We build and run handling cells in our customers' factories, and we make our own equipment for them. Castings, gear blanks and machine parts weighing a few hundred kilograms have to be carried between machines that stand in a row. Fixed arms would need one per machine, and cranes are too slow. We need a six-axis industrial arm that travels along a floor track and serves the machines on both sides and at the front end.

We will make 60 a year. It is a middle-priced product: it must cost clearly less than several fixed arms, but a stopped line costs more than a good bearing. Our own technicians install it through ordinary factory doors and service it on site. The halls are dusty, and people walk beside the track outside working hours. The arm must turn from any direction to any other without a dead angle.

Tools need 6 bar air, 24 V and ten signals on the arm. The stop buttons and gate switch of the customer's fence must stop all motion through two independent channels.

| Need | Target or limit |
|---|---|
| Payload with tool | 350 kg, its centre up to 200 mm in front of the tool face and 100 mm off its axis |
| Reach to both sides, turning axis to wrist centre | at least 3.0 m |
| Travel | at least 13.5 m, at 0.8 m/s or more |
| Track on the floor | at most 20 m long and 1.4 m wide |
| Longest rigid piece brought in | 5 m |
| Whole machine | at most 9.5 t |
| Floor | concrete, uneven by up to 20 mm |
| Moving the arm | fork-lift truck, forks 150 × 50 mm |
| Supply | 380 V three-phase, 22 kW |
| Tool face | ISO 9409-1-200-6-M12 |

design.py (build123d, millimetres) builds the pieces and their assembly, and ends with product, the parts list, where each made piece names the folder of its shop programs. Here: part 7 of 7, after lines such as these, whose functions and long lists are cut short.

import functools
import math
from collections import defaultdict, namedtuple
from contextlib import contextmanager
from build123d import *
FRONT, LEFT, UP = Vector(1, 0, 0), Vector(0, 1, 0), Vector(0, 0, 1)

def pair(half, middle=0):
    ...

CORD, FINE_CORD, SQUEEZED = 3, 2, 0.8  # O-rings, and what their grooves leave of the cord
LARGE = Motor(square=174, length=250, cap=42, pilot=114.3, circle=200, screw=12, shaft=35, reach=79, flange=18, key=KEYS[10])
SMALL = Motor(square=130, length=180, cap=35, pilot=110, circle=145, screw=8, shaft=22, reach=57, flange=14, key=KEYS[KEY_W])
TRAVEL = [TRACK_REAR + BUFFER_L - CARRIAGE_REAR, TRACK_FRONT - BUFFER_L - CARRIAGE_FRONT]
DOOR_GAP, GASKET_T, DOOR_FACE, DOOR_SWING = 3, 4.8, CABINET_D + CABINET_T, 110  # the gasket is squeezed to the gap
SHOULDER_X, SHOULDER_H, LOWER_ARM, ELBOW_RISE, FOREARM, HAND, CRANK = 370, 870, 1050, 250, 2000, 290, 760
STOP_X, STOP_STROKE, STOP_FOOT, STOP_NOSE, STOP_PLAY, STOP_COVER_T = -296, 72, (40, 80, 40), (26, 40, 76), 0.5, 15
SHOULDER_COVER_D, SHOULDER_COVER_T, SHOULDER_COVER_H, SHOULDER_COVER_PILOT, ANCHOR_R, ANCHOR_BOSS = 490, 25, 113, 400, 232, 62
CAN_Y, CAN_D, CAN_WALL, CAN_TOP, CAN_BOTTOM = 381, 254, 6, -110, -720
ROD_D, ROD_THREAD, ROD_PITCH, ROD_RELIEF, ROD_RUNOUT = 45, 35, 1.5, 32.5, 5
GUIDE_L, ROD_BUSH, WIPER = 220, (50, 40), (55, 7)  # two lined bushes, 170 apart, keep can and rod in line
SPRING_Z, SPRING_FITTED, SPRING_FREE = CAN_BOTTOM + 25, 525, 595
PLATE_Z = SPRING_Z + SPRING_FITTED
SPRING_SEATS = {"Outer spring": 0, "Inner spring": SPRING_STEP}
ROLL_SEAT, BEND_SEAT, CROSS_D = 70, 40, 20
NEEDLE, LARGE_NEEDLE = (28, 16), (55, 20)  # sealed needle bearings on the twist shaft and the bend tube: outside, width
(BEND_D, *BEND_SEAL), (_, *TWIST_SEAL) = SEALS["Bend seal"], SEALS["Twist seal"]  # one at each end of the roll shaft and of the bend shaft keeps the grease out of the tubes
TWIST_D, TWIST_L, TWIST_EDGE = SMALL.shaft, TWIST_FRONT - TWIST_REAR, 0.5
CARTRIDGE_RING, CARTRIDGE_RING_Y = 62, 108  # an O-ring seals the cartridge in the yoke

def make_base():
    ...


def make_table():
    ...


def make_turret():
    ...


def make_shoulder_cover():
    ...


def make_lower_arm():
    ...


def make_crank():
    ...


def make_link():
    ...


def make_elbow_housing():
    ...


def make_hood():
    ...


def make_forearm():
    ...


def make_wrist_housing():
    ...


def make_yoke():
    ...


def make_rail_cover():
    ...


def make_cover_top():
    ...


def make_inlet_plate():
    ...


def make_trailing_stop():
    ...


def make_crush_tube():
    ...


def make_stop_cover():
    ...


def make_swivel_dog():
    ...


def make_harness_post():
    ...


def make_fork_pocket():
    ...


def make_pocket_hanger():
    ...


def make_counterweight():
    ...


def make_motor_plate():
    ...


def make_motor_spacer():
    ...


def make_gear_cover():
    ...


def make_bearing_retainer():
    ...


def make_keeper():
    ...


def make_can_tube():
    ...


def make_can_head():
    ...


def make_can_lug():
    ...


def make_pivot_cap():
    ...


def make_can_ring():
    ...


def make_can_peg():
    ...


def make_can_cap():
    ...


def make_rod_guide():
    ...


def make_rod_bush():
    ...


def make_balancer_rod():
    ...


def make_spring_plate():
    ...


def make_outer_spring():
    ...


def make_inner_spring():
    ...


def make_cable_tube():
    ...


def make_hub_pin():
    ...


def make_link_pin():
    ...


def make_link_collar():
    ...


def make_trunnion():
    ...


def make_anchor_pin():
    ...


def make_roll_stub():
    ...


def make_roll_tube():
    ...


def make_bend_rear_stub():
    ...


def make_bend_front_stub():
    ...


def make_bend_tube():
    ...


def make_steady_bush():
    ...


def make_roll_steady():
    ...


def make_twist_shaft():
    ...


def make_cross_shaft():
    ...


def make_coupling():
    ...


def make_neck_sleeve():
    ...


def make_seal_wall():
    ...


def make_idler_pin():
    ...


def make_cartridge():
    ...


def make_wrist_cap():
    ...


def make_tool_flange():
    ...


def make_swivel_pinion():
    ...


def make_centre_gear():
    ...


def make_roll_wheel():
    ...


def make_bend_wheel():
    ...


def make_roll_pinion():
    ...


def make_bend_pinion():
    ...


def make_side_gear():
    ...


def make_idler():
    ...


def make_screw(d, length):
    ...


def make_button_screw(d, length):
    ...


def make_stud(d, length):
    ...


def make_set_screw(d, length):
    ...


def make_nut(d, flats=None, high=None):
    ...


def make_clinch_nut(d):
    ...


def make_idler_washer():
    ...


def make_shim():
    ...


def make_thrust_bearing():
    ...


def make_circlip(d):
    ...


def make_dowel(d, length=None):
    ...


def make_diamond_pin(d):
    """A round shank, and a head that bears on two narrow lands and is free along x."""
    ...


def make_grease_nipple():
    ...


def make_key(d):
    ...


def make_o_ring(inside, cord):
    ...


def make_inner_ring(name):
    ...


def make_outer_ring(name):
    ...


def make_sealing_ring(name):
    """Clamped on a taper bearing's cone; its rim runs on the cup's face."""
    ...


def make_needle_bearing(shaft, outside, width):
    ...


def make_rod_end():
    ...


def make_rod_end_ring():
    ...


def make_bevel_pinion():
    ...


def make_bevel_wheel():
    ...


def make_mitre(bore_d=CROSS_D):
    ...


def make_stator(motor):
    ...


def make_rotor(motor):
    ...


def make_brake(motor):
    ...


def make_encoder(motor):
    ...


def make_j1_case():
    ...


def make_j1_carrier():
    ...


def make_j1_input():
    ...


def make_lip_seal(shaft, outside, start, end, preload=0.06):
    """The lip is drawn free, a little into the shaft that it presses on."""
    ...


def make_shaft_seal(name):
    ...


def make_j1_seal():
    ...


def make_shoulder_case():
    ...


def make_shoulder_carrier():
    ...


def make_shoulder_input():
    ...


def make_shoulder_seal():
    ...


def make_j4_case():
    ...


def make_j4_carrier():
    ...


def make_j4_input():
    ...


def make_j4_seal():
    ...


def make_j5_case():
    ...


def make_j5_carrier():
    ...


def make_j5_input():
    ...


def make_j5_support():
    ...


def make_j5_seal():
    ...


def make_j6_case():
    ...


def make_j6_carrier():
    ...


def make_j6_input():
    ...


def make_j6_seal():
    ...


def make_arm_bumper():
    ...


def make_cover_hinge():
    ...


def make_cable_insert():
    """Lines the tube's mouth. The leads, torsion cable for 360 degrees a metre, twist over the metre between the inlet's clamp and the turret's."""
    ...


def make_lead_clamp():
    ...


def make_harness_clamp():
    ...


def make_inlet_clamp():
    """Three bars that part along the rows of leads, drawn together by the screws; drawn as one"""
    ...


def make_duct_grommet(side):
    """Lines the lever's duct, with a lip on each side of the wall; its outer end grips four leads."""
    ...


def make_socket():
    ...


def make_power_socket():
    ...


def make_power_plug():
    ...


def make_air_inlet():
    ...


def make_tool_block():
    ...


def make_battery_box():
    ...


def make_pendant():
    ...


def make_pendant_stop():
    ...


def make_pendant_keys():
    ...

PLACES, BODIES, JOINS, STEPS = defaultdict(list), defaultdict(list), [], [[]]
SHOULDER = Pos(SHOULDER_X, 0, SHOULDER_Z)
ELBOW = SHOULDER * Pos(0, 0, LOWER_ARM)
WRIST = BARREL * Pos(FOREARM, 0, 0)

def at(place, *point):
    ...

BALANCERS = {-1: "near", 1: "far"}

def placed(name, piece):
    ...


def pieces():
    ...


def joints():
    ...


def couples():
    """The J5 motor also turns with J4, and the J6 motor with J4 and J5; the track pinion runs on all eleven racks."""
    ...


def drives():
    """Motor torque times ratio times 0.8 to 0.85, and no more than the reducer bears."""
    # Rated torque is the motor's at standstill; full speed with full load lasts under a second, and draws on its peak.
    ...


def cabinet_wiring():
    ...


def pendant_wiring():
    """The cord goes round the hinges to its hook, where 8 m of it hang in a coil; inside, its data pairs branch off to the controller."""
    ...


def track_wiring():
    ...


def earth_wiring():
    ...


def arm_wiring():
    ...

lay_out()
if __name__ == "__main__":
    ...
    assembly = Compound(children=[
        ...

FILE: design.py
        *placed("Pendant stop", make_pendant_stop()),  # Pendant stop
        *placed("Pendant", make_pendant()),  # Pendant
        *placed("Pendant keys", make_pendant_keys()),  # Pendant keys
        *placed("Base", make_base()),  # Base
        *placed("Screw M20x70", make_screw(20, 70)),  # Screw M20x70
        *placed("Screw M20x180", make_screw(20, 180)),  # Screw M20x180
        *placed("Inlet plate", make_inlet_plate()),  # Inlet plate
        *placed("Harness socket", make_socket()),  # Harness socket
        *placed("Power socket", make_power_socket()),  # Power socket
        *placed("Power plug", make_power_plug()),  # Power plug
        *placed("Air inlet", make_air_inlet()),  # Air inlet
        *placed("Battery box", make_battery_box()),  # Battery box
        *placed("J1 case", make_j1_case()),  # J1 case
        *placed("J1 carrier", make_j1_carrier()),  # J1 carrier
        *placed("J1 input", make_j1_input()),  # J1 input
        *placed("J1 seal", make_j1_seal()),  # J1 seal
        *placed("O-ring 415x3", make_o_ring(415, 3)),  # O-ring 415x3
        *placed("O-ring 320x3", make_o_ring(320, 3)),  # O-ring 320x3
        *placed("O-ring 95x3", make_o_ring(95, 3)),  # O-ring 95x3
        *placed("Screw M12x120", make_screw(12, 120)),  # Screw M12x120
        *placed("Centre gear", make_centre_gear()),  # Centre gear
        *placed("Screw M8x30", make_screw(8, 30)),  # Screw M8x30
        *placed("Table", make_table()),  # Table
        *placed("Dowel", make_dowel(12)),  # Dowel
        *placed("Diamond pin", make_diamond_pin(12)),  # Diamond pin
        *placed("Large diamond pin", make_diamond_pin(16)),  # Large diamond pin
        *placed("Turret", make_turret()),  # Turret
        *placed("Screw M16x60", make_screw(16, 60)),  # Screw M16x60
        *placed("Swivel dog", make_swivel_dog()),  # Swivel dog
        *placed("Screw M16x90", make_screw(16, 90)),  # Screw M16x90
        *placed("Trailing stop", make_trailing_stop()),  # Trailing stop
        *placed("Crush tube", make_crush_tube()),  # Crush tube
        *placed("Stop cover", make_stop_cover()),  # Stop cover
        *placed("Lead clamp", make_lead_clamp()),  # Lead clamp
        *placed("Harness clamp", make_harness_clamp()),  # Harness clamp
        *placed("Harness post", make_harness_post()),  # Harness post
        *placed("Nut M10", make_nut(10)),  # Nut M10
        *placed("Inlet clamp", make_inlet_clamp()),  # Inlet clamp
        *placed("Screw M6x90", make_screw(6, 90)),  # Screw M6x90
        *placed("Near duct grommet", make_duct_grommet(-1)),  # Near duct grommet
        *placed("Far duct grommet", make_duct_grommet(1)),  # Far duct grommet
        *placed("Screw M16x75", make_screw(16, 75)),  # Screw M16x75
        *placed("Plug M10x10", make_set_screw(10, 10)),  # Plug M10x10
        *placed("O-ring 98x2", make_o_ring(98, 2)),  # O-ring 98x2
        *placed("Cable tube", make_cable_tube()),  # Cable tube
        *placed("Cable insert", make_cable_insert()),  # Cable insert
        *placed("Main stator", make_stator(LARGE)),  # Main stator
        *placed("Main rotor", make_rotor(LARGE)),  # Main rotor
        *placed("Main brake", make_brake(LARGE)),  # Main brake
        *placed("Main encoder", make_encoder(LARGE)),  # Main encoder
        *placed("O-ring 116x2", make_o_ring(116, 2)),  # O-ring 116x2
        *placed("Swivel pinion", make_swivel_pinion()),  # Swivel pinion
        *placed("Set screw M6x10", make_set_screw(6, 10)),  # Set screw M6x10
        *placed("Arm bumper", make_arm_bumper()),  # Arm bumper
        *placed("Lower arm", make_lower_arm()),  # Lower arm
        *placed("Hub bearing inner", make_inner_ring("Hub bearing")),  # Hub bearing inner
        *placed("Hub bearing outer", make_outer_ring("Hub bearing")),  # Hub bearing outer
        *placed("Crank", make_crank()),  # Crank
        *placed("Hub pin", make_hub_pin()),  # Hub pin
        *placed("Shoulder case", make_shoulder_case()),  # Shoulder case
        *placed("Shoulder carrier", make_shoulder_carrier()),  # Shoulder carrier
        *placed("Shoulder input", make_shoulder_input()),  # Shoulder input
        *placed("Shoulder seal", make_shoulder_seal()),  # Shoulder seal
        *placed("O-ring 395x3", make_o_ring(395, 3)),  # O-ring 395x3
        *placed("Screw M16x140", make_screw(16, 140)),  # Screw M16x140
        *placed("Shoulder cover", make_shoulder_cover()),  # Shoulder cover
        *placed("Anchor pin", make_anchor_pin()),  # Anchor pin
        *placed("Screw M12x70", make_screw(12, 70)),  # Screw M12x70
        *placed("Fork pocket", make_fork_pocket()),  # Fork pocket
        *placed("Pocket hanger", make_pocket_hanger()),  # Pocket hanger
        *placed("Elbow housing", make_elbow_housing()),  # Elbow housing
        *placed("Elbow bearing inner", make_inner_ring("Elbow bearing")),  # Elbow bearing inner
        *placed("Elbow bearing outer", make_outer_ring("Elbow bearing")),  # Elbow bearing outer
        *placed("Link bearing inner", make_inner_ring("Link bearing")),  # Link bearing inner
        *placed("Link bearing outer", make_outer_ring("Link bearing")),  # Link bearing outer
        *placed("Elbow sealing ring", make_sealing_ring("Elbow bearing")),  # Elbow sealing ring
        *placed("Link sealing ring", make_sealing_ring("Link bearing")),  # Link sealing ring
        *placed("Grease nipple", make_grease_nipple()),  # Grease nipple
        *placed("Tool block", make_tool_block()),  # Tool block
        *placed("Roll bearing inner", make_inner_ring("Roll bearing")),  # Roll bearing inner
        *placed("Roll bearing outer", make_outer_ring("Roll bearing")),  # Roll bearing outer
        *placed("Bearing retainer", make_bearing_retainer()),  # Bearing retainer
        *placed("Roll tube", make_roll_tube()),  # Roll tube
        *placed("Roll steady", make_roll_steady()),  # Roll steady
        *placed("Roll stub", make_roll_stub()),  # Roll stub
        *placed("Key", make_key(TWIST_D)),  # Key
        *placed("Bend key", make_key(BEND_SEAT)),  # Bend key
        *placed("Roll key", make_key(ROLL_SEAT)),  # Roll key
        *placed("Large needle bearing", make_needle_bearing(BEND_D, *LARGE_NEEDLE)),  # Large needle bearing
        *placed("Roll wheel", make_roll_wheel()),  # Roll wheel
        *placed("Forearm", make_forearm()),  # Forearm
        *placed("Seal wall", make_seal_wall()),  # Seal wall
        *placed("Roll seal", make_shaft_seal("Roll seal")),  # Roll seal
        *placed("Bend seal", make_shaft_seal("Bend seal")),  # Bend seal
        *placed("Twist seal", make_shaft_seal("Twist seal")),  # Twist seal
        *placed("Yoke seal", make_shaft_seal("Yoke seal")),  # Yoke seal
        *placed("Screw M10x45", make_screw(10, 45)),  # Screw M10x45
        *placed("J4 case", make_j4_case()),  # J4 case
        *placed("J4 carrier", make_j4_carrier()),  # J4 carrier
        *placed("J4 input", make_j4_input()),  # J4 input
        *placed("J4 seal", make_j4_seal()),  # J4 seal
        *placed("O-ring 227x3", make_o_ring(227, 3)),  # O-ring 227x3
        *placed("Screw M10x80", make_screw(10, 80)),  # Screw M10x80
        *placed("Wrist housing", make_wrist_housing()),  # Wrist housing
        *placed("Neck bearing inner", make_inner_ring("Neck bearing")),  # Neck bearing inner
        *placed("Neck bearing outer", make_outer_ring("Neck bearing")),  # Neck bearing outer
        *placed("Neck sleeve", make_neck_sleeve()),  # Neck sleeve
        *placed("O-ring 92x2", make_o_ring(92, 2)),  # O-ring 92x2
        *placed("Bend tube", make_bend_tube()),  # Bend tube
        *placed("Steady bush", make_steady_bush()),  # Steady bush
        *placed("Bend rear stub", make_bend_rear_stub()),  # Bend rear stub
        *placed("Bend front stub", make_bend_front_stub()),  # Bend front stub
        *placed("Needle bearing", make_needle_bearing(TWIST_D, *NEEDLE)),  # Needle bearing
        *placed("Bevel pinion", make_bevel_pinion()),  # Bevel pinion
        *placed("Circlip 40", make_circlip(40)),  # Circlip 40
        *placed("Screw M10x35", make_screw(10, 35)),  # Screw M10x35
        *placed("Bend bearing inner", make_inner_ring("Bend bearing")),  # Bend bearing inner
        *placed("Bend bearing outer", make_outer_ring("Bend bearing")),  # Bend bearing outer
        *placed("Bend wheel", make_bend_wheel()),  # Bend wheel
        *placed("Twist shaft", make_twist_shaft()),  # Twist shaft
        *placed("Thrust bearing", make_thrust_bearing()),  # Thrust bearing
        *placed("Shaft mitre", make_mitre(TWIST_D)),  # Shaft mitre
        *placed("Set screw M5x5", make_set_screw(5, 5)),  # Set screw M5x5
        *placed("Coupling", make_coupling()),  # Coupling
        *placed("Set screw M6x8", make_set_screw(6, 8)),  # Set screw M6x8
        *placed("Motor plate", make_motor_plate()),  # Motor plate
        *placed("Wrist stator", make_stator(SMALL)),  # Wrist stator
        *placed("Wrist rotor", make_rotor(SMALL)),  # Wrist rotor
        *placed("Wrist brake", make_brake(SMALL)),  # Wrist brake
        *placed("Wrist encoder", make_encoder(SMALL)),  # Wrist encoder
        *placed("O-ring 112x2", make_o_ring(112, 2)),  # O-ring 112x2
        *placed("Roll pinion", make_roll_pinion()),  # Roll pinion
        *placed("Bend pinion", make_bend_pinion()),  # Bend pinion
        *placed("Motor spacer", make_motor_spacer()),  # Motor spacer
        *placed("Screw M8x90", make_screw(8, 90)),  # Screw M8x90
        *placed("Yoke bearing inner", make_inner_ring("Yoke bearing")),  # Yoke bearing inner
        *placed("Yoke bearing outer", make_outer_ring("Yoke bearing")),  # Yoke bearing outer
        *placed("Yoke", make_yoke()),  # Yoke
        *placed("J5 case", make_j5_case()),  # J5 case
        *placed("J5 carrier", make_j5_carrier()),  # J5 carrier
        *placed("J5 input", make_j5_input()),  # J5 input
        *placed("J5 seal", make_j5_seal()),  # J5 seal
        *placed("O-ring 219x3", make_o_ring(219, 3)),  # O-ring 219x3
        *placed("O-ring 180x2", make_o_ring(180, 2)),  # O-ring 180x2
        *placed("Bevel wheel", make_bevel_wheel()),  # Bevel wheel
        *placed("Screw M10x55", make_screw(10, 55)),  # Screw M10x55
        *placed("O-ring 194x2", make_o_ring(194, 2)),  # O-ring 194x2
        *placed("Wrist cap", make_wrist_cap()),  # Wrist cap
        *placed("J5 support", make_j5_support()),  # J5 support
        *placed("Button screw M5x45", make_button_screw(5, 45)),  # Button screw M5x45
        *placed("Cartridge", make_cartridge()),  # Cartridge
        *placed("O-ring 62x2", make_o_ring(CARTRIDGE_RING, FINE_CORD)),  # O-ring 62x2
        *placed("Cross bearing inner", make_inner_ring("Cross bearing")),  # Cross bearing inner
        *placed("Cross bearing outer", make_outer_ring("Cross bearing")),  # Cross bearing outer
        *placed("Cross shaft", make_cross_shaft()),  # Cross shaft
        *placed("Shim", make_shim()),  # Shim
        *placed("Mitre", make_mitre()),  # Mitre
        *placed("Set screw M5x6", make_set_screw(5, 6)),  # Set screw M5x6
        *placed("Side gear", make_side_gear()),  # Side gear
        *placed("Circlip 20", make_circlip(CROSS_D)),  # Circlip 20

        *placed("Idler pin", make_idler_pin()),  # Idler pin
        *placed("Idler", make_idler()),  # Idler
        *placed("Idler washer", make_idler_washer()),  # Idler washer
        *placed("Button screw M4x10", make_button_screw(4, 10)),  # Button screw M4x10
        *placed("Gear cover", make_gear_cover()),  # Gear cover
        *placed("Plug M6x6", make_set_screw(6, 6)),  # Plug M6x6
        *placed("O-ring 152x2", make_o_ring(152, 2)),  # O-ring 152x2
        *placed("J6 case", make_j6_case()),  # J6 case
        *placed("J6 carrier", make_j6_carrier()),  # J6 carrier
        *placed("J6 input", make_j6_input()),  # J6 input
        *placed("J6 seal", make_j6_seal()),  # J6 seal
        *placed("Screw M12x80", make_screw(12, 80)),  # Screw M12x80
        *placed("Tool flange", make_tool_flange()),  # Tool flange
        *placed("Trunnion", make_trunnion()),  # Trunnion
        *placed("Link", make_link()),  # Link
        *placed("Link pin", make_link_pin()),  # Link pin
        *placed("Button screw M6x20", make_button_screw(6, 20)),  # Button screw M6x20
        *placed("Link collar", make_link_collar()),  # Link collar
        *placed("Hood", make_hood()),  # Hood
        *placed("Screw M12x45", make_screw(12, 45)),  # Screw M12x45
        *placed("Stud M20x1080", make_stud(20, 1080)),  # Stud M20x1080
        *placed("Counterweight", make_counterweight()),  # Counterweight
        *placed("Can tube", make_can_tube()),  # Can tube
        *placed("Can head", make_can_head()),  # Can head
        *placed("Can lug", make_can_lug()),  # Can lug
        *placed("Can ring", make_can_ring()),  # Can ring
        *placed("Can peg", make_can_peg()),  # Can peg
        *placed("Can bearing inner", make_inner_ring("Can bearing")),  # Can bearing inner
        *placed("Can bearing outer", make_outer_ring("Can bearing")),  # Can bearing outer
        *placed("Circlip 90", make_circlip(90)),  # Circlip 90
        *placed("Balancer rod", make_balancer_rod()),  # Balancer rod
        *placed("Spring plate", make_spring_plate()),  # Spring plate
        *placed("Outer spring", make_outer_spring()),  # Outer spring
        *placed("Inner spring", make_inner_spring()),  # Inner spring
        *placed("Can cap", make_can_cap()),  # Can cap
        *placed("Rod bush", make_rod_bush()),  # Rod bush
        *placed("Rod guide", make_rod_guide()),  # Rod guide
        *placed("Rod wiper", make_lip_seal(ROD_D, WIPER[0], 0, WIPER[1])),  # Rod wiper
        *placed("Screw M8x35", make_screw(8, 35)),  # Screw M8x35
        *placed("Rod end", make_rod_end()),  # Rod end
        *placed("Rod end ring", make_rod_end_ring()),  # Rod end ring
        *placed("Keeper", make_keeper()),  # Keeper
        *placed("Pivot cap", make_pivot_cap()),  # Pivot cap
        *placed("Screw M12x25", make_screw(12, 25)),  # Screw M12x25
        *placed("Screw M12x110", make_screw(12, 110)),  # Screw M12x110
        *placed("Rail cover", make_rail_cover()),  # Rail cover
        *placed("Clinch nut M4", make_clinch_nut(4)),  # Clinch nut M4
        *placed("Cover top", make_cover_top()),  # Cover top
        *placed("Cover hinge", make_cover_hinge()),  # Cover hinge
        *placed("Button screw M4x8", make_button_screw(4, 8)),  # Button screw M4x8
    ])

    product = {
        "name": "Six-axis 350 kg parallel-link arm on a floor track",
        "yearly": 60,
        "pieces": pieces(),
        "bodies": dict(BODIES),
        "joins": JOINS,
        "joints": joints(),
        # A limit flag closes the brake about where the buffers are met; brake and buffers stop the carriage in 60 mm, and the buffers alone in 68 of their 85.
        "stops": [{"joint": "travel", "at": TRAVEL[1], "between": ["Carriage plate-1", "Buffer-1"]}, {"joint": "travel", "at": TRAVEL[0], "between": ["Carriage plate-1", "Buffer-3"]},
                  *[{"joint": "trailing stop", "at": end, "between": [f"Crush tube-{k}", "Base-1"]} for k, end in enumerate(pair(STOP_STROKE), 1)],
                  {"joint": "door", "at": DOOR_SWING, "between": ["Door leaf-1", "Hinge leaf-1"]}],
        "followers": [{"joint": "trailing stop", "between": ["Trailing stop-1", "Swivel dog-1"], "pushed": True}],
        "loops": [{"between": ["link", "forearm"], "at": list(at(ELBOW, -CRANK, 0, 0)), "axis": list(LEFT)},
                  *[{"between": [f"{side} rod", "turret"], "at": list(at(SHOULDER, 0, s * CAN_Y, ANCHOR_R)), "axis": list(LEFT)} for s, side in BALANCERS.items()]],
        "couples": couples(),
        "drives": drives(),
        "tools": [{"on": "Tool flange-1", "at": list(at(WRIST, HAND, 0, 0)), "payload_kg": 350}],
        "springs": [{"copy": f"{name}-{k}", "from": [f"{side} can", list(at(ELBOW, 0, s * CAN_Y, SPRING_Z + rise))], "to": [f"{side} rod", list(at(ELBOW, 0, s * CAN_Y, PLATE_Z - rise))]}
                    for k, (s, side) in enumerate(BALANCERS.items(), 1) for name, rise in SPRING_SEATS.items()],
        # Mains, 380 V three-phase and earth, 40 A: supply box, chain, isolator, both contactors in series, transformer, arm amplifier.
        # Earth: supply box to the bed and, in the mains cable, to the chassis; from there a lead each to the cabinet's front, the carriage and the arm's base, and a core in each motor's lead.
        # DC link, 540 V 40 A: arm amplifier to track amplifier. 24 V 20 A: power supply, fed from the isolator, to controller, stop board, fans and both amplifiers.
        # 6 V: one battery box to the six arm encoders, the other through the track amplifier to the track's. Network: supply box, chain, controller.
        # J1 to J3 motors (1.6 N m/A, 25 A, 70 A peak, 4 x 4 mm2) and J4 to J6 (8 A, 20 A peak, 4 x 1.5 mm2), each with its 24 V 1 A brake: arm amplifier, a cable, plug and socket for each three, the thicker lead of each motor.
        # Their encoders and thermistors: controller, signal socket, the thinner lead. Track motor (30 A peak), brake and encoder: track amplifier, two leads.
        # Tool: 24 V 2 A and ten signals from the controller by the signal socket, and 6 bar air from the supply box by the chain and the air inlet, to the tool block at the elbow.
        # Pump, 1.3 A: controller output. Pendant's data and service port: controller. Lamp, start button, mode key and the pendant's contacts: stop board.
        # In series in both channels of the stop board: stop button, pendant stop, overtravel switch, the cell's outside stop buttons, and by the mode key its gate switch (AUTO) or the enabling switch (TEACH).
        # Outside stops, gate switch and outside start stand on the user's fence; they come to terminals in the supply box, and by their own ten-core cable through the chain to the board.
        # Either channel drops its contactor and its enable of both amplifiers, and the brakes close.
        "cables": cabinet_wiring() + pendant_wiring() + track_wiring() + arm_wiring() + earth_wiring(),
        "order": STEPS[0],
        "show": [{"move": {"travel": -1500, "J1": -80, "J2": 40, "J3": 35, "J5": 55}, "seconds": 1.8},
                 {"move": {"J2": 0, "J3": -10, "J5": 100, "J6": 90}, "seconds": 0.8},
                 {"move": {"travel": 1200, "J1": 110, "J4": 180, "J5": -40, "J6": -270}, "seconds": 2.8},
                 {"move": {"J2": 30, "J3": 25, "J5": -65}, "seconds": 0.8},
                 {"move": {"travel": 0, "J1": 0, "J2": 0, "J3": 0, "J4": 0, "J5": 0, "J6": 0}, "seconds": 1.8}],
        "stands": False,
        "mounted": [name for name in BODIES["track"] if name.startswith("Floor pad")],
        "spec": {"grams": 7440000, "volts": 380, "watts": 22000, "mates": [["Tool flange-1", "PCD 200"]]},
    }
